**Background**

Gardeners often need a short link between an outdoor tap and a hose reel, a nozzle or a longer hose. Ordinary short hoses kink where they leave the tap, get cut by thorns and gravel, and pull off when somebody tugs the reel. We want to sell a metal garden hose, nominally 3 ft long, for this place. It is for garden water and won't be sold for drinking water.

**Goals**

- Connect a tap to the next piece of equipment, and go on and off by hand without the whole hose having to turn.
- Reach at least 0.8 m between its ends when lying free, and no more than 1.1 m under full pull.
- Coil to a centre-line radius of 80 mm without kinking, and pack into a box of 250 x 250 x 50 mm.
- Pass 15 litres a minute with a pressure loss of 0.6 bar at most.
- Keep thorns and sharp stones away from whatever holds the water.

**Constraints**

- Ends: 3/4-11.5 NH garden hose thread to ASME B1.20.7, one female and one male, with at least three full turns engaged when one such hose is joined to another.
- Water: cold, at up to 5.5 bar in use. The hose must not burst or leak at 34 bar.
- Pull: 1,000 N along the hose, as when a reel is dragged, without anything parting or yielding.
- Mass: 0.23 kg at most, since the hose hangs from the tap.
- Environment: outdoors, wet, in sun and soil; drained before frost.
- Volume: 200,000 a year.
- Cost: 18 dollars at most, packed, at the factory gate.

Processes and suppliers are open.

## Design

**What loads the hose**

Two loads matter, and they want different things. At 34 bar the water needs a tight, closed wall. The 1,000 N pull needs a strong path from thread to thread. A bend of 80 mm radius rules out anything stiff.

**One metal wall, or a metal cover over a soft tube**

A corrugated stainless tube could do everything in one piece. Take 16 mm outside, 12 mm inside and a 0.25 mm wall. The pull puts 1,000 / (π x 14) = 23 N on each millimetre round it, up to 0.9 mm off the middle of the wave. That bends the wall at 6 x 23 x 0.9 / 0.25² = 2,000 MPa, so the waves pull straight. It would need a braid as well, which costs more.

I split the work. A soft PVC tube, 12.7 x 9.5 mm, holds the water. Round it goes a sheath of 0.2 mm stainless strip, 16 mm outside and 14.2 mm inside, wound so that each turn hooks into the next. The sheath stops thorns, limits the bend and takes the pull.

At 34 bar the tube alone would carry 3.4 x 4.75 / 1.6 = 10 MPa, close to what soft PVC stands. It swells until the sheath backs it. Each 5.3 mm turn then holds 3.4 x 7.1 x 5.3 = 128 N on about 1.2 mm² of band, or 110 MPa. So the tube needs no braid, which serves the price.

**How short to cut the tube**

The strip's bands are 3.5 mm wide and its hooks bear at a pitch of 5.3 mm. A single bend stops when the inside is shut and the outside open: (R - 8) / (R + 8) = 3.5 / 5.3, so R is about 39 mm.

Because the outside of a bend can't open past 5.3 mm, the axis shortens by 7.8 mm for each radian. A tube as long as the taut sheath would be pushed into waves by coiling. Taut, there are 911 mm between the shoulders where the tube ends. I cut the tube to 834 mm. The 77 mm of slack covers 9.8 radians, which is the whole hose in its packed coil.

The price is that a pull first stretches the tube by 9%, at an estimated 30 to 55 N, before the hooks bear.

**Getting the pull out of the sheath**

Barbs on the tube can't take the pull: 1,000 N on 56 mm² of PVC is 18 MPa, and it would tear. The sheath needs its own grip.

Each end of the sheath is squeezed between two stainless shells. The gap between them is (15.4 - 14) / 2 = 0.7 mm, against a free sheath wall of 0.9 mm. Three rings in the outer shell press about 0.28 mm deeper. They cross the spiral, so the sheath can neither slide nor unscrew without being crushed anew. The inner shell is only 0.4 mm thick, so this crimp is closed over a hardened 13.15 mm mandrel, before the tube goes in.

The inner shell ends in an 18 mm flange. The sleeve outside must slide over the 16.8 mm crimp, so its bore is 17 mm, and the flange would catch it by only 0.5 mm a side. A 1.5 mm steel washer bridges this. It bears on a step in the sleeve, and the sleeve's M20 x 1 thread passes the pull to the coupler.

Tightened to 15 N m, the thread clamps with about 15 / (0.2 x 0.02) = 3,750 N. On the step's 51 mm² that is 74 MPa, which aluminium 6063-T6 stands and a plastic washer would creep under.

**Sealing the tube**

Each coupler has a nipple with four barbs of 10 mm. A second crimp closes both shells, the inner one to a 12.4 mm bore, which leaves 1.2 mm for the 1.6 mm tube wall, a squeeze of a quarter. Two rings between the crests lock the shells to each other. The water pushes the nipple out with 3.4 x 79 = 270 N at 34 bar, and that is all the barbs have to hold besides the tube's own stretch.

The nipple's bore is 7.2 mm, with 0.9 mm of wall under the barbs. At 15 litres a minute the water runs at 6.1 m/s there and at 3.5 m/s in the tube. About 1.5 velocity heads of 19 kPa in the nipples and 2 of 6 kPa in the tube make 0.4 bar.

**A nut that turns while the hose hangs still**

A fixed female thread would make the user turn the hose. Instead, a loose brass nut hangs on the collar of the female body. The collar is 24.3 mm across: it passes the nut's 24.6 mm thread and stops on a lip of 22.5 mm bore. The nut floats by 0.5 mm. An EPDM washer seals on the collar's face, and its thin rim catches behind the nut's thread, so it stays when the nut comes off.

**Brass from bar**

An aluminium nut and couplers would save about 0.09 kg, but the hose would still weigh about 0.28 kg, and their threads would corrode against wet brass taps. I choose brass C360 and bore the male end out to 20 mm to save weight. Forged blanks would still need every bore, thread and sealing face cut, so at this price the couplers and nut are turned from bar.

The sleeves start as hollow hexagon extrusion, are turned from both ends and anodised. This needs a relief behind the thread. The outer shells are deep drawn from 0.7 mm strip, with round bends. The inner shells are flanged from 14 x 0.4 mm tube, and the fixing washers are stamped. The water tube is extruded and cut. The sealing washer is moulded.

Only the sheath is bought, by the metre, with a 1,000 N rating. A strip-winding line for one product wouldn't pay.

**Order of assembly**

1. Slide both sleeves onto the sheath and push them back.
2. Fit outer shell, fixing washer and inner shell at each end. Crimp the sheath over the mandrel and measure the diameter.
3. Thread the tube through.
4. Drop the female body through the nut.
5. At each end, push the sheath together to bare the tube, press in the nipple, slide the shells up to the coupler and crimp their necks.
6. Screw the sleeves onto the couplers with threadlocker, then push in the sealing washer.
7. Test with water and drain.

**Check against the brief**

- Fitting by hand without turning the hose: met. Once tight, the joint no longer swivels.
- Reach: met, 896 mm laid straight and 974 mm taut. Lying free, it is 18 mm short of a true 3 ft.
- Coil of 80 mm radius: met without thrust on the tube. Much tighter whole coils compress the tube, and below about 45 mm it may wrinkle.
- Box: met, about 205 x 195 x 36 mm.
- Flow: met by calculation, 0.4 bar.
- Thorns: met; the bands overlap even when taut.
- Threads: met, 3.3 turns of full diameter on the male end, all inside the nut's thread.
- 34 bar: the stresses allow it; the tube crimps are to be burst tested, also after heat, as squeezed PVC creeps.
- 1,000 N: not shown yet. The inner shell, the thinnest end piece, sees about 66 MPa in plain pull. Where it bends into its flange, 0.5 mm inside the washer's edge, bending could reach 6 x 23 x 0.5 / 0.4² = 430 MPa, and soft 304 yields at about 210. This has to be worked out with the clamping, and the shell made thicker if it yields. The supplier must confirm that the sheath's rating excludes yielding. The sheath crimp should hold 2,400 to 2,900 N, or from 1,450 N with a thin sheath. That is an estimate, to be pull tested.
- Mass: missed, about 0.37 kg against 0.23. Solid brass ends are the main reason. Before release the nut and couplers must change to moulded glass-filled nylon, which saves about 0.11 kg, and the shells must be crimped straight onto the couplers, so that the sleeves' 0.06 kg goes, and with it the clamping under which nylon would creep. That leaves about 0.20 kg; whether the nylon and the new crimp hold 1,000 N and 34 bar has to be worked out and tested. None of these changes is in the model yet: it still has the brass nut and couplers and the sleeves.
- Environment: not proven. The sheath shades the PVC, but the aluminium sleeves can corrode against wet brass; they must go, or pass a salt-spray test.
- Volume: 200,000 hoses need 800,000 crimps a year; the stations for them have to be worked out.
- Cost: not costed. The plain tube, bar stock and bought sheath serve it, but quotes have to show the 18 dollars before release.

Two drawbacks of the brass remain. C360 contains lead, which only the garden-water limit allows. Brass also touches the aluminium sleeve in the wet, with only the anodising and the threadlocker between them. Both end once the brass and the sleeves go, as the mass demands.

design.py (build123d, millimetres) builds the pieces and their assembly, and ends with product, the parts list, where each made piece names the folder of its shop programs. Its other words: bodies: what moves as one, the first standing still; joins: how the copies of a body hold; joints: a tree, each at 0 in the pose drawn; lifted: off the floor for this move; flexible: thin and springy; stops: copies that meet at the end of a range; order: each copy with the way it comes from, and how far; show: about six seconds of the product at work; set: formed after fitting; tube: a soft hose that may be pinched shut; in_place: wound, tied or threaded where it sits; yearly: how many are made in a year; spec: the ratings, loads, sizes and flows of such a product; aside: pushed off its place meanwhile.

FILE: design.py
from bisect import bisect
from itertools import accumulate
from math import radians, tan

from build123d import *


# The end pieces lie along z: z = 0 is the front face of the sleeve, and +z points to the mouth.
GHT_D, GHT_PITCH = 26.99, 25.4 / 11.5  # garden hose thread 3/4-11.5 NH, ASME B1.20.7
GHT_DEPTH, GHT_FLAT, GHT_TURNS = 0.65 * GHT_PITCH, GHT_PITCH / 8, 5
NUT_THREAD_D, NUT_MINOR = 27.32, 24.6  # female 3/4-11.5 NH, which is 27.24 at least
REAR_D, REAR_PITCH, REAR_LEAD = 20, 1, 0.7  # M20 x 1 between coupler and sleeve
THREAD_PLAY = 0.08  # comes off the male threads
SLOPE = tan(radians(30))  # hexagon chamfers, thread flanks and cones
EDGE = 0.4
DRILL_POINT = 140

# Sheath and water tube
SHEATH_D, SHEATH_TURNS, OPEN_PITCH, BAND_W, BAND_EDGE = 16, 164, 5.3, 3.5, 0.25  # at the open pitch the hooks bear
SHEATH_BORE, STRIP_T, LOCK_PLAY, SHUT_PLAY = 14.2, 0.2, 0.1, 0.01  # the lock's play is given free and crimped
TUBE_D, TUBE_BORE = 12.7, 9.5  # 1/2 x 3/8 inch
TUBE_SPANS, TUBE_R, TUBE_SWING, TUBE_LEAD = 27, 19, 0.17, 5  # the loose tube follows the sheath in short straights and bends
STRIP_W = OPEN_PITCH + 2 * STRIP_T
SHEATH_L = SHEATH_TURNS * OPEN_PITCH + STRIP_W  # pulled taut

# Sleeve
SLEEVE_AF, SLEEVE_CORNERS, HEX_L, SKIRT_D, SKIRT_L = 25, 28.6, 20, 23, 34
RING_ZS, RING_R, RING_H = (-26.5, -42), 4, 0.6
SKIRT_BORE, STEP_Z, BELL_D, BELL_L = 17, -14.5, 19, 6  # the bore backs outer shell and sheath, and the bell eases the bend
SEAT_D, SEAT_L, RUNOUT_D, RUNOUT_L = REAR_D - REAR_PITCH, 1, 20.3, 2  # seat of the fixing washer, and thread relief before it
SLEEVE_L, THREAD_END = HEX_L + SKIRT_L, STEP_Z + SEAT_L + RUNOUT_L

# Fixing washer and shells
FIX_D, FIX_BORE, FIX_T = 18.8, 14.6, 1.5  # of steel, since it bears the preload of the sleeve
SHELL_T, SHELL_R, INNER_D, FLANGE_D, SHELL_END = 0.4, 0.5, 14, 18, -45
OUTER_T, OUTER_R = 0.7, 0.8  # the outer shell is thicker, since it holds the squeeze on the sheath
FEATHER_T, FEATHER_L = 0.1, 1.5  # the inner shell ends in a cone, so that no edge bears on the tube
PINCH_D, PINCH_Z, SHOULDER_Z = 13.2, -17, -29  # between the shells as crimped over the barbs, which squeezes the tube by a quarter
PINCH_BEAD, PINCH_BEAD_W = 0.35, 2.4  # rings of the crimp over the barbs: depth, width
CRIMP_BEAD, CRIMP_BEAD_W, CRIMP_BEAD_ZS = 0.4, 1.4, (-35.5, -39, -42.5)  # rings that key into the sheath: depth before rounding, width, places
SQUEEZE, CRIMP_TURNS = 0.2, 4  # the crimp takes up the lock's play and upsets its hooks; turns of each end that it deforms
CRIMP_D = INNER_D + SHEATH_D - SHEATH_BORE - 2 * SQUEEZE
MANDREL_D = INNER_D - 2 * SHELL_T - 0.05  # hardened pin that backs the inner shell while the sheath is crimped
SHEATH_Z = SHOULDER_Z - (CRIMP_D - PINCH_D) / 2 / SLOPE  # the sheath butts on the shoulder of the outer shell
TAIL_Z = STEP_Z + FIX_T + SHELL_T  # coupler, flange, fixing washer and step close metal to metal

# Nipple of both couplers
BARBS, BARB_D, BARB_ROOT, BARB_PITCH, BARB_CONE, BARB_LAND = 4, 10, 9, 3.5, 2.2, 0.3
NIPPLE_L, STEM_D, WATER_D = 18, 9.6, 7.2
TIP_Z = TAIL_Z - NIPPLE_L
BARB_ZS = [TIP_Z + k * BARB_PITCH for k in range(BARBS)]

# Male coupler
MALE_AF, MALE_CORNERS, MALE_Z, MALE_HEX_L, SPIGOT_L, NECK_D, NECK_L = 28, 32, 0.4, 5, 12, 24, 2.4
RELIEF_D, RELIEF_L = 18.5, 2
MOUTH_D, MOUTH_L, THROAT_D, THROAT_L = 20, 14, 15.5, 26.5
SPIGOT_Z = MALE_Z + MALE_HEX_L
MALE_TOP = SPIGOT_Z + SPIGOT_L
HELIX_Z = SPIGOT_Z + NECK_L - GHT_PITCH / 4  # where the thread runs out into the neck

# Swivel nut
NUT_AF, NUT_CORNERS, NUT_Z, NUT_L, NUT_BACK_D, LIP_BORE = 32, 36.4, 1.8, 18, 27, 22.5
WAIST_D, WAIST_AT, WAIST_L, WAIST_SLOPE = 31, 6.5, 5.5, tan(radians(20))
LIP_T, GROOVE_D, GROOVE_L, NUT_LEAD = 2, 28.2, 5.5, 0.2
WAIST_Z, NUT_TOP = NUT_Z + WAIST_AT, NUT_Z + NUT_L

# Female body and sealing washer
COLLAR_D, COLLAR_T, PILOT_D, PILOT_L, NECK_THREAD_Z = 24.3, 2, 22.2, 1, 0
SOCKET_AF, SOCKET_PLAY, SOCKET_L, SOCKET_BORE_L = 14, 0.1, 5, 15  # for the key that tightens the body
SEAL_D, SEAL_BORE, SEAL_T = 25, 16, 3  # garden hose washer
RIM_D, RIM_T = 27.6, 1  # thin rim that catches behind the nut's thread
COLLAR_Z = NUT_Z + LIP_T
SEAL_Z, PILOT_Z = COLLAR_Z + COLLAR_T, COLLAR_Z - PILOT_L
CONE_Z = PILOT_Z - (PILOT_D - REAR_D) / 2 / SLOPE  # a cone leads the nut's lip onto the pilot
FLOAT = GROOVE_L - COLLAR_T - SEAL_T  # end play of the loose nut

FEMALE_END = Pos(-92.5, -84.5, 17.5) * Rot(Z=-3) * Rot(X=90)
STRAIGHT_Z, NUT_TURN = SHELL_END, 12
COIL = [(-89, -30.5, 17.5), (-85, -4, 17.5), (-56, 59.5, 18), (-6, 81, 22), (42, 65.5, 25), (72.5, 5, 27.5), (53, -46, 22),
        (-34, -60.5, 9.5), (-65, -18.5, 9.5), (-51, 40, 8), (-22.5, 61, 9), (24.5, 64.5, 9.5), (79.5, 5.5, 11.5), (81, -38.5, 13.5)]


def on(end, z):
    return (end * Pos(Z=z)).position


def coil_arcs():
    arcs = [Line(on(FEMALE_END, 0), on(FEMALE_END, STRAIGHT_Z))]
    for point in COIL:
        arcs.append(TangentArc(arcs[-1] @ 1, point, tangent=arcs[-1] % 1))
    return arcs[1:]


ARCS = coil_arcs()
MALE_END = Plane(ARCS[-1] @ 1, Vector(0, 0, 1).cross(ARCS[-1] % 1), ARCS[-1] % 1).location * Pos(Z=-STRAIGHT_Z)


def centre_line(z):
    """The axis of the hose, from z in the female sleeve to z in the male sleeve."""
    return [Line(on(FEMALE_END, z), ARCS[0] @ 0), *ARCS, Line(ARCS[-1] @ 1, on(MALE_END, z))]


def section(points):
    """Half of a round shape from (diameter, z) points, to be revolved."""
    with BuildSketch(Plane.XZ) as half:
        Polygon(*[(d / 2, z) for d, z in points], align=None)
    return half.sketch


def wall(points, side, thickness=SHELL_T, bend=SHELL_R):
    """Half of a thin shell: (diameter, z) points of one face from the mouth backward, with round bends."""
    with BuildSketch(Plane.XZ) as half:
        with BuildLine():
            FilletPolyline(*[(d / 2, z) for d, z in points], radius=bend)
            offset(amount=thickness, side=side)
        make_face()
    return half.sketch


def beads(d, depth, width, zs):
    return [point for z in zs for point in ((d, z + width / 2), (d - 2 * depth, z), (d, z - width / 2))]


def pinch():
    """Where both shells are crimped together over the barbs; two rings between the crests lock them to each other."""
    zs = [z + BARB_CONE + BARB_LAND / 2 + BARB_PITCH / 2 for z in BARB_ZS[-2::-2]]
    return [(INNER_D, PINCH_Z + (INNER_D - PINCH_D) / 2 / SLOPE), (PINCH_D, PINCH_Z), *beads(PINCH_D, PINCH_BEAD, PINCH_BEAD_W, zs), (PINCH_D, SHOULDER_Z)]


def chamfered(corners, z0, z1, d0, d1, slope0=SLOPE, slope1=SLOPE):
    """Outline of a hexagon band from z0 to z1, chamfered from the diameters d0 and d1."""
    return [(d0, z0), (corners, z0 + (corners - d0) / 2 * slope0), (corners, z1 - (corners - d1) / 2 * slope1), (d1, z1)]


def drilled(d, top, depth):
    return section([(0, top), (d, top), (d, top - depth), (0, top - depth - d / 2 / tan(radians(DRILL_POINT / 2)))])


def tail():
    """Outline of the barbed nipple and the start of the rear thread, from the tip forward."""
    points = []
    for z in BARB_ZS:
        points += [(BARB_ROOT, z), (BARB_D, z + BARB_CONE), (BARB_D, z + BARB_CONE + BARB_LAND), (BARB_ROOT, z + BARB_CONE + BARB_LAND)]
    return points[:-1] + [(STEM_D, points[-1][1]), (STEM_D, TAIL_Z), (REAR_D - 2 * REAR_LEAD, TAIL_Z), (REAR_D, TAIL_Z + REAR_LEAD)]


def crimped(free, shut, inset):
    """A point of the strip at inset from the sheath's nearer end. The shell shuts the section, which fades within a turn behind it,
    and each ring presses the outer band down onto the inner one."""
    closed = min(max(1 - (inset - SHEATH_Z + SHELL_END) / OPEN_PITCH, 0), 1)
    hollow = (CRIMP_D - INNER_D) / 2 - 2 * STRIP_T
    ring = CRIMP_BEAD * (1 - 2 * min(abs(SHEATH_Z - inset - z) for z in CRIMP_BEAD_ZS) / CRIMP_BEAD_W)
    height = min(max((shut.X - INNER_D / 2 - STRIP_T) / hollow, 0), 1)
    return free + (shut - free) * closed - (height * min(max(ring, 0), hollow - 2 * SHUT_PLAY), 0, 0)


def strip_points(outside, bore, play, cuts):
    """The S-shaped section of the strip, with play between its hooks and the next turns; each band has cuts points."""
    top, low, t = outside / 2, bore / 2, STRIP_T
    with BuildSketch(Plane.XZ) as strip:
        with Locations((0, -STRIP_W / 2)):  # the hooks of the lock are rolled round and drawn square
            Polygon((top, 0), (top, BAND_W), (low + t, BAND_W), (low + t, STRIP_W - t), (top - t - play, STRIP_W - t),
                    (top - t - play, STRIP_W), (low, STRIP_W), (low, BAND_W - t), (top - t, BAND_W - t), (top - t, t),
                    (low + t + play, t), (low + t + play, 0), align=None)
        chamfer(strip.vertices().group_by(Axis.X)[-1], BAND_EDGE)
    return [edge @ (k / cuts) for edge in strip.sketch.wire().order_edges() for k in range(cuts if edge.length > BAND_W / 2 else 1)]


def make_sheath():
    """One strip in a right-hand spiral. The coil takes up its slack, so each turn hooks the next on the outside of the bend."""
    plain, dented = (list(zip(strip_points(SHEATH_D, SHEATH_BORE, LOCK_PLAY, cuts), strip_points(CRIMP_D, INNER_D, SHUT_PLAY, cuts))) for cuts in (1, 12))
    path, turns = centre_line(SHEATH_Z - STRIP_W / 2), []
    runs = [0, *accumulate(edge.length * (1 + (SHEATH_D / 2 - STRIP_T) / edge.radius if edge in ARCS else 1) for edge in path)]  # along the outside
    for turn in range(SHEATH_TURNS):
        outline, steps = (plain, 12) if CRIMP_TURNS <= turn < SHEATH_TURNS - CRIMP_TURNS else (dented, 36)
        stations = []
        for k in range(steps + 1):
            run = runs[-1] * (turn + k / steps) / SHEATH_TURNS
            n = bisect(runs[1:-1], run)
            at = (run - runs[n]) / (runs[n + 1] - runs[n])
            across = Plane(path[n] @ at, Vector(0, 0, 1).cross(path[n] % at), path[n] % at)
            points = [crimped(free, shut, STRIP_W / 2 + min(run + free.Z, runs[-1] - run - free.Z)) for free, shut in outline]
            stations.append([across.from_local_coords(point.rotate(Axis.Z, 360 * k / steps)) for point in points])
        turns.append(stations)
    faces = [Face(Wire.make_polygon(turns[k][k])) for k in (0, -1)]
    for stations in turns:
        rails = [Edge.make_spline(list(points), parameters=list(range(len(points)))) for points in zip(*stations)]
        faces += [Face.make_surface_from_curves(a, b) for a, b in zip(rails, rails[1:] + rails[:1])]
    return Solid(Shell(faces))


def tube_line():
    """The axis of the water tube; its bends swing outward within the play of the sheath."""
    coil = Wire(ARCS)
    span = (coil.length - 2 * TUBE_LEAD) / TUBE_SPANS
    first, last = (on(end, STRAIGHT_Z - TUBE_LEAD) for end in (FEMALE_END, MALE_END))
    points = [first, *(coil @ ((TUBE_LEAD + k * span) / coil.length) for k in range(1, TUBE_SPANS)), last]
    corners = [b + (b - (a + c) / 2) * TUBE_SWING for a, b, c in zip(points, points[1:], points[2:])]
    return FilletPolyline(on(FEMALE_END, TAIL_Z), first, *corners, last, on(MALE_END, TAIL_Z), radius=TUBE_R).wire()


def make_water_tube():
    """Cut as long as it lies, to the sheath's working length, so that the coil neither pushes nor pulls it."""
    path = tube_line()
    with BuildPart() as tube:
        with BuildSketch(Plane(path @ 0, z_dir=path % 0)):
            Circle(TUBE_D / 2)
            Circle(TUBE_BORE / 2, mode=Mode.SUBTRACT)
        sweep(path=path)
    return tube.part


def make_sleeve():
    """Covers and backs the crimp; its step clamps the fixing washer against the coupler."""
    seat_top = STEP_Z + SEAT_L
    with BuildPart() as sleeve:
        revolve(section([(0, -HEX_L), *chamfered(SLEEVE_CORNERS, -HEX_L, 0, SLEEVE_AF, SLEEVE_AF), (0, 0)]))
        with BuildSketch():
            RegularPolygon(SLEEVE_AF / 2, 6, major_radius=False)
        extrude(amount=-HEX_L, mode=Mode.INTERSECT)
        with BuildSketch(Plane.XZ) as skirt:
            with Locations((0, -SLEEVE_L)):
                Rectangle(SKIRT_D / 2, SKIRT_L, align=Align.MIN)
            with Locations(*[(SKIRT_D / 2 + RING_H - RING_R, z) for z in RING_ZS]):
                Circle(RING_R)
            fillet([v for v in skirt.vertices() if any(abs(v.Y - z) < RING_R for z in RING_ZS)], RING_R)
        revolve()
        chamfer(sleeve.edges().sort_by(Axis.Z)[0], EDGE)
        revolve(section([(0, 0), (REAR_D + 2 * EDGE, 0), (REAR_D, -EDGE), (REAR_D, THREAD_END), (RUNOUT_D, THREAD_END), (RUNOUT_D, seat_top),
                         (SEAT_D, seat_top), (SEAT_D, STEP_Z), (SKIRT_BORE, STEP_Z), (SKIRT_BORE, BELL_L - SLEEVE_L), (BELL_D, -SLEEVE_L),
                         (0, -SLEEVE_L)]), mode=Mode.SUBTRACT)
    return sleeve.part


def make_male_coupler():
    lead, root, deep = (GHT_D - NECK_D) / 2, GHT_D / 2 - GHT_DEPTH, GHT_DEPTH + 0.1
    with BuildPart() as groove:
        with BuildSketch(Plane.XZ):
            with Locations((root, 0)):
                Polygon((0, GHT_FLAT / 2), (0, -GHT_FLAT / 2), (deep, -GHT_FLAT / 2 - deep * SLOPE), (deep, GHT_FLAT / 2 + deep * SLOPE), align=None)
        with BuildLine():
            Helix(GHT_PITCH, GHT_PITCH, root)
        sweep(is_frenet=True)
    with BuildPart() as spigot:
        revolve(section([(0, SPIGOT_Z), (NECK_D, SPIGOT_Z), (NECK_D, SPIGOT_Z + NECK_L), (GHT_D, SPIGOT_Z + NECK_L + lead * SLOPE),
                         (GHT_D, MALE_TOP - lead), (NECK_D, MALE_TOP), (0, MALE_TOP)]))
        for k in range(GHT_TURNS):
            add(Pos(Z=HELIX_Z + k * GHT_PITCH) * groove.part, mode=Mode.SUBTRACT)
    with BuildPart() as male:
        revolve(section([(0, MALE_Z), *chamfered(MALE_CORNERS, MALE_Z, SPIGOT_Z, MALE_AF, MALE_AF), (0, SPIGOT_Z)]))
        with BuildSketch():
            RegularPolygon(MALE_AF / 2, 6, major_radius=False)
        extrude(amount=SPIGOT_Z, mode=Mode.INTERSECT)
        add(spigot.part)
        revolve(section([(0, TIP_Z), *tail(), (REAR_D, MALE_Z - RELIEF_L), (RELIEF_D, MALE_Z - RELIEF_L), (RELIEF_D, MALE_Z), (0, MALE_Z)]))
        for d, depth in ((MOUTH_D, MOUTH_L), (THROAT_D, THROAT_L), (WATER_D, MALE_TOP - TIP_Z)):
            revolve(drilled(d, MALE_TOP, depth), mode=Mode.SUBTRACT)
        chamfer(male.faces().sort_by(Axis.Z)[-1].inner_wires().edges(), EDGE)
    return male.part


def make_female_body():
    with BuildPart() as body:
        revolve(section([(0, TIP_Z), *tail(), (REAR_D, CONE_Z), (PILOT_D, PILOT_Z), (PILOT_D, COLLAR_Z),
                         (COLLAR_D, COLLAR_Z), (COLLAR_D, SEAL_Z - EDGE), (COLLAR_D - 2 * EDGE, SEAL_Z), (0, SEAL_Z)]))
        for d, depth in ((SOCKET_AF, SOCKET_BORE_L), (WATER_D, SEAL_Z - TIP_Z)):
            revolve(drilled(d, SEAL_Z, depth), mode=Mode.SUBTRACT)
        with BuildSketch(Plane.XY.offset(SEAL_Z)):
            RegularPolygon((SOCKET_AF + SOCKET_PLAY) / 2, 6, major_radius=False)
        extrude(amount=-SOCKET_L, mode=Mode.SUBTRACT)
    return body.part


def nut_bands():
    """Outlines of the rear and the front hexagon band."""
    return (chamfered(NUT_CORNERS, NUT_Z, WAIST_Z, NUT_BACK_D, WAIST_D, slope1=WAIST_SLOPE),
            chamfered(NUT_CORNERS, WAIST_Z + WAIST_L, NUT_TOP, WAIST_D, WAIST_D, slope0=WAIST_SLOPE))


def make_swivel_nut():
    (rear, front), groove_top = nut_bands(), COLLAR_Z + GROOVE_L
    with BuildPart() as nut:
        revolve(section([(0, NUT_Z), *rear, *front, (0, NUT_TOP)]))
        with BuildSketch():
            RegularPolygon(NUT_AF / 2, 6, major_radius=False)
        extrude(amount=NUT_TOP, mode=Mode.INTERSECT)
        revolve(section([(0, NUT_Z), (LIP_BORE + 2 * EDGE, NUT_Z), (LIP_BORE, NUT_Z + EDGE), (LIP_BORE, COLLAR_Z), (GROOVE_D, COLLAR_Z), (GROOVE_D, groove_top),
                         (NUT_THREAD_D, groove_top), (NUT_THREAD_D, NUT_TOP - NUT_LEAD), (NUT_THREAD_D + 2 * NUT_LEAD, NUT_TOP), (0, NUT_TOP)]), mode=Mode.SUBTRACT)
    return nut.part


def make_inner_shell():
    """Crimped on the tube over the barbs; it backs the end of the sheath, and its flange carries the pull to the fixing washer."""
    neck, barrel_z = TAIL_Z - SHELL_T, SHOULDER_Z - (INNER_D - PINCH_D) / 2 / SLOPE
    with BuildPart() as shell:
        revolve(wall([(FLANGE_D, neck), (INNER_D, neck), *pinch(), (INNER_D, barrel_z), (INNER_D, SHELL_END)], Side.RIGHT))
        revolve(section([(0, SHELL_END), (INNER_D - 2 * FEATHER_T, SHELL_END), (INNER_D - 2 * SHELL_T, SHELL_END + FEATHER_L),
                         (0, SHELL_END + FEATHER_L)]), mode=Mode.SUBTRACT)
    return shell.part


def make_outer_shell():
    """Its neck is crimped into the inner shell. Its wide part squeezes the sheath, and three rings key across the bands and the groove."""
    with BuildPart() as shell:
        revolve(wall([(INNER_D, STEP_Z), *pinch(), (CRIMP_D, SHEATH_Z), *beads(CRIMP_D, CRIMP_BEAD, CRIMP_BEAD_W, CRIMP_BEAD_ZS),
                      (CRIMP_D, SHELL_END)], Side.LEFT, OUTER_T, OUTER_R))
    return shell.part


def make_fixing_washer():
    with BuildPart() as washer:
        with BuildSketch(Plane.XY.offset(STEP_Z)):
            Circle(FIX_D / 2)
            Circle(FIX_BORE / 2, mode=Mode.SUBTRACT)
        extrude(amount=FIX_T)
    return washer.part


def make_sealing_washer():
    with BuildPart() as washer:
        with BuildSketch(Plane.XY.offset(SEAL_Z)):
            Circle(SEAL_D / 2)
        extrude(amount=SEAL_T)
        with BuildSketch(Plane.XY.offset(SEAL_Z + SEAL_T)):
            Circle(RIM_D / 2)
        extrude(amount=-RIM_T)
        Hole(SEAL_BORE / 2)
    return washer.part


if __name__ == "__main__":
    sleeve, inner, outer, fixing = make_sleeve(), make_inner_shell(), make_outer_shell(), make_fixing_washer()
    assembly = Compound(children=[
        make_sheath(),  # Sheath-1
        make_water_tube(),  # Water tube-1
        *[end * sleeve for end in (FEMALE_END, MALE_END)],  # Sleeve
        *[end * outer for end in (FEMALE_END, MALE_END)],  # Outer shell
        *[end * fixing for end in (FEMALE_END, MALE_END)],  # Fixing washer
        *[end * inner for end in (FEMALE_END, MALE_END)],  # Inner shell
        MALE_END * make_male_coupler(),  # Male coupler-1
        FEMALE_END * make_female_body(),  # Female body-1
        FEMALE_END * Rot(Z=NUT_TURN) * make_swivel_nut(),  # Swivel nut-1
        FEMALE_END * make_sealing_washer(),  # Sealing washer-1
    ])

OUT = {1: FEMALE_END.z_axis.direction, 2: MALE_END.z_axis.direction}
BACK = {n: {f"Sleeve-{n}": OUT[n] * SHELL_END} for n in OUT}  # the sleeve, pushed back along the sheath
REAR_THREAD = {"d": REAR_D, "pitch": REAR_PITCH}
product = {
    "name": "Metal garden hose, 3 ft",
    "yearly": 200000,

    "pieces": {
        "Sheath": {"bought": f"strip-wound interlocked hose {SHEATH_D} x {SHEATH_BORE}, 1000 N pull, by the metre, cut to {SHEATH_L:.0f} taut",
                   "material": "stainless steel 304", "finish": "polished stainless steel", "flexible": True},  # its ends are cut square, but drawn as the strip runs out
        "Water tube": {"folder": "water_tube", "material": "plasticised PVC", "finish": "clear", "flexible": True,
                       "tube": TUBE_D},  # 80 Shore A; squeezed by the crimps, but drawn at its free section
        "Sleeve": {"folder": "sleeve", "material": "aluminium 6063-T6", "finish": "gold anodised",
                   "threads": [{"male": False, **REAR_THREAD, "from": [0, 0, 0], "to": [0, 0, THREAD_END]}]},
        "Male coupler": {"folder": "male_coupler", "material": "brass C360", "finish": "brass",
                         "threads": [{"male": True, **REAR_THREAD, "from": [0, 0, TAIL_Z], "to": [0, 0, MALE_Z - RELIEF_L]},
                                     {"male": True, "d": GHT_D, "pitch": GHT_PITCH, "from": [0, 0, MALE_TOP], "to": [0, 0, SPIGOT_Z + NECK_L]}]},
        "Female body": {"folder": "female_body", "material": "brass C360", "finish": "brass",
                        "threads": [{"male": True, **REAR_THREAD, "from": [0, 0, TAIL_Z], "to": [0, 0, NECK_THREAD_Z]}]},
        "Swivel nut": {"folder": "swivel_nut", "material": "brass C360", "finish": "brass",
                       "threads": [{"male": False, "d": NUT_THREAD_D, "pitch": GHT_PITCH, "from": [0, 0, NUT_TOP], "to": [0, 0, COLLAR_Z + GROOVE_L]}]},
        "Inner shell": {"folder": "inner_shell", "material": "stainless steel 304", "finish": "stainless steel",
                        "set": True},  # crimped in place, but flanged and coned before fitting
        "Outer shell": {"folder": "outer_shell", "material": "stainless steel 304", "finish": "stainless steel", "set": True},
        "Fixing washer": {"folder": "fixing_washer", "material": "stainless steel 304", "finish": "stainless steel"},
        "Sealing washer": {"folder": "sealing_washer", "material": "rubber EPDM", "finish": "black rubber"},
    },
    "bodies": {"hose": ["Sheath-1"], "nut": ["Swivel nut-1"]},
    "joins": [*[[f"Outer shell-{n}", "Sheath-1", "crimp"] for n in OUT],
              *[[f"Inner shell-{n}", "Sheath-1", "crimp"] for n in OUT],
              *[[f"Inner shell-{n}", f"Outer shell-{n}", "crimp"] for n in OUT],
              *[[f"Inner shell-{n}", "Water tube-1", "crimp"] for n in OUT],
              ["Female body-1", "Water tube-1", "press"], ["Male coupler-1", "Water tube-1", "press"],  # barbed
              ["Female body-1", "Sleeve-1", "glue"], ["Male coupler-1", "Sleeve-2", "glue"]],  # screwed, with threadlocker on the thread
    "joints": [{"name": "swivel", "type": "turn-slide", "on": "hose", "moves": "nut", "at": on(FEMALE_END, COLLAR_Z), "axis": OUT[1],
                "range": [-FLOAT, 0], "lifted": True}],
    "stops": [{"joint": "swivel.slide", "at": 0, "between": ["Swivel nut-1", "Female body-1"]},
              {"joint": "swivel.slide", "at": -FLOAT, "between": ["Swivel nut-1", "Sealing washer-1"]}],
    "order": [
        {"put": ["Sheath-1"]},
        *[{"put": [f"Sleeve-{n}"], "from": OUT[n], "travel": 30} for n in OUT],
        *[{"put": [f"{piece}-{n}"], "from": OUT[n], "travel": 45, "aside": BACK[n]} for n in OUT for piece in ("Outer shell", "Fixing washer", "Inner shell")],
        # The sheath is crimped between the shells over the mandrel, which is drawn out before the tube goes in.
        {"put": ["Water tube-1"], "in_place": "threaded"},
        # At each end the sheath is pushed together, so that the tube stands out and is gripped while the nipple is pushed home.
        # The shells then slide up to the coupler, a second crimp closes their necks on the tube, and the sleeve is screwed on.
        {"put": ["Male coupler-1"], "from": OUT[2], "travel": 35, "aside": BACK[2]},  # only the sleeve is moved aside
        {"group": "swivel", "steps": [{"put": ["Swivel nut-1"]}, {"put": ["Female body-1"], "from": OUT[1], "travel": 55}]},
        {"put": ["@swivel"], "from": OUT[1], "travel": 35, "aside": BACK[1]},  # only the sleeve is moved aside
        {"put": ["Sealing washer-1"], "from": OUT[1], "travel": 20},
    ],
    "spec": {"grams": 230,
             "mates": [["Male coupler-1", "1.0625-11.5 NH"], ["Swivel nut-1", "1.0625-11.5 NH"]],
             "flows": [{"of": "water", "bar": 5.5, "in": on(FEMALE_END, SEAL_Z + 1), "out": on(MALE_END, MALE_TOP - 1), "bore": 7}],
             "loads": [{"on": "Male coupler-1", "newtons": 1000, "way": OUT[2], "at": on(MALE_END, MALE_TOP)},
                       *[{"in": copy, "bar": 34} for copy in ("Male coupler-1", "Female body-1", "Water tube-1")]]},
    "show": [{"move": {"swivel.slide": -FLOAT}, "seconds": 0.5}, {"move": {"swivel.turn": 1080, "swivel.slide": 0}, "seconds": 3},
             {"move": {"swivel.turn": 0}, "seconds": 2.5}],
}
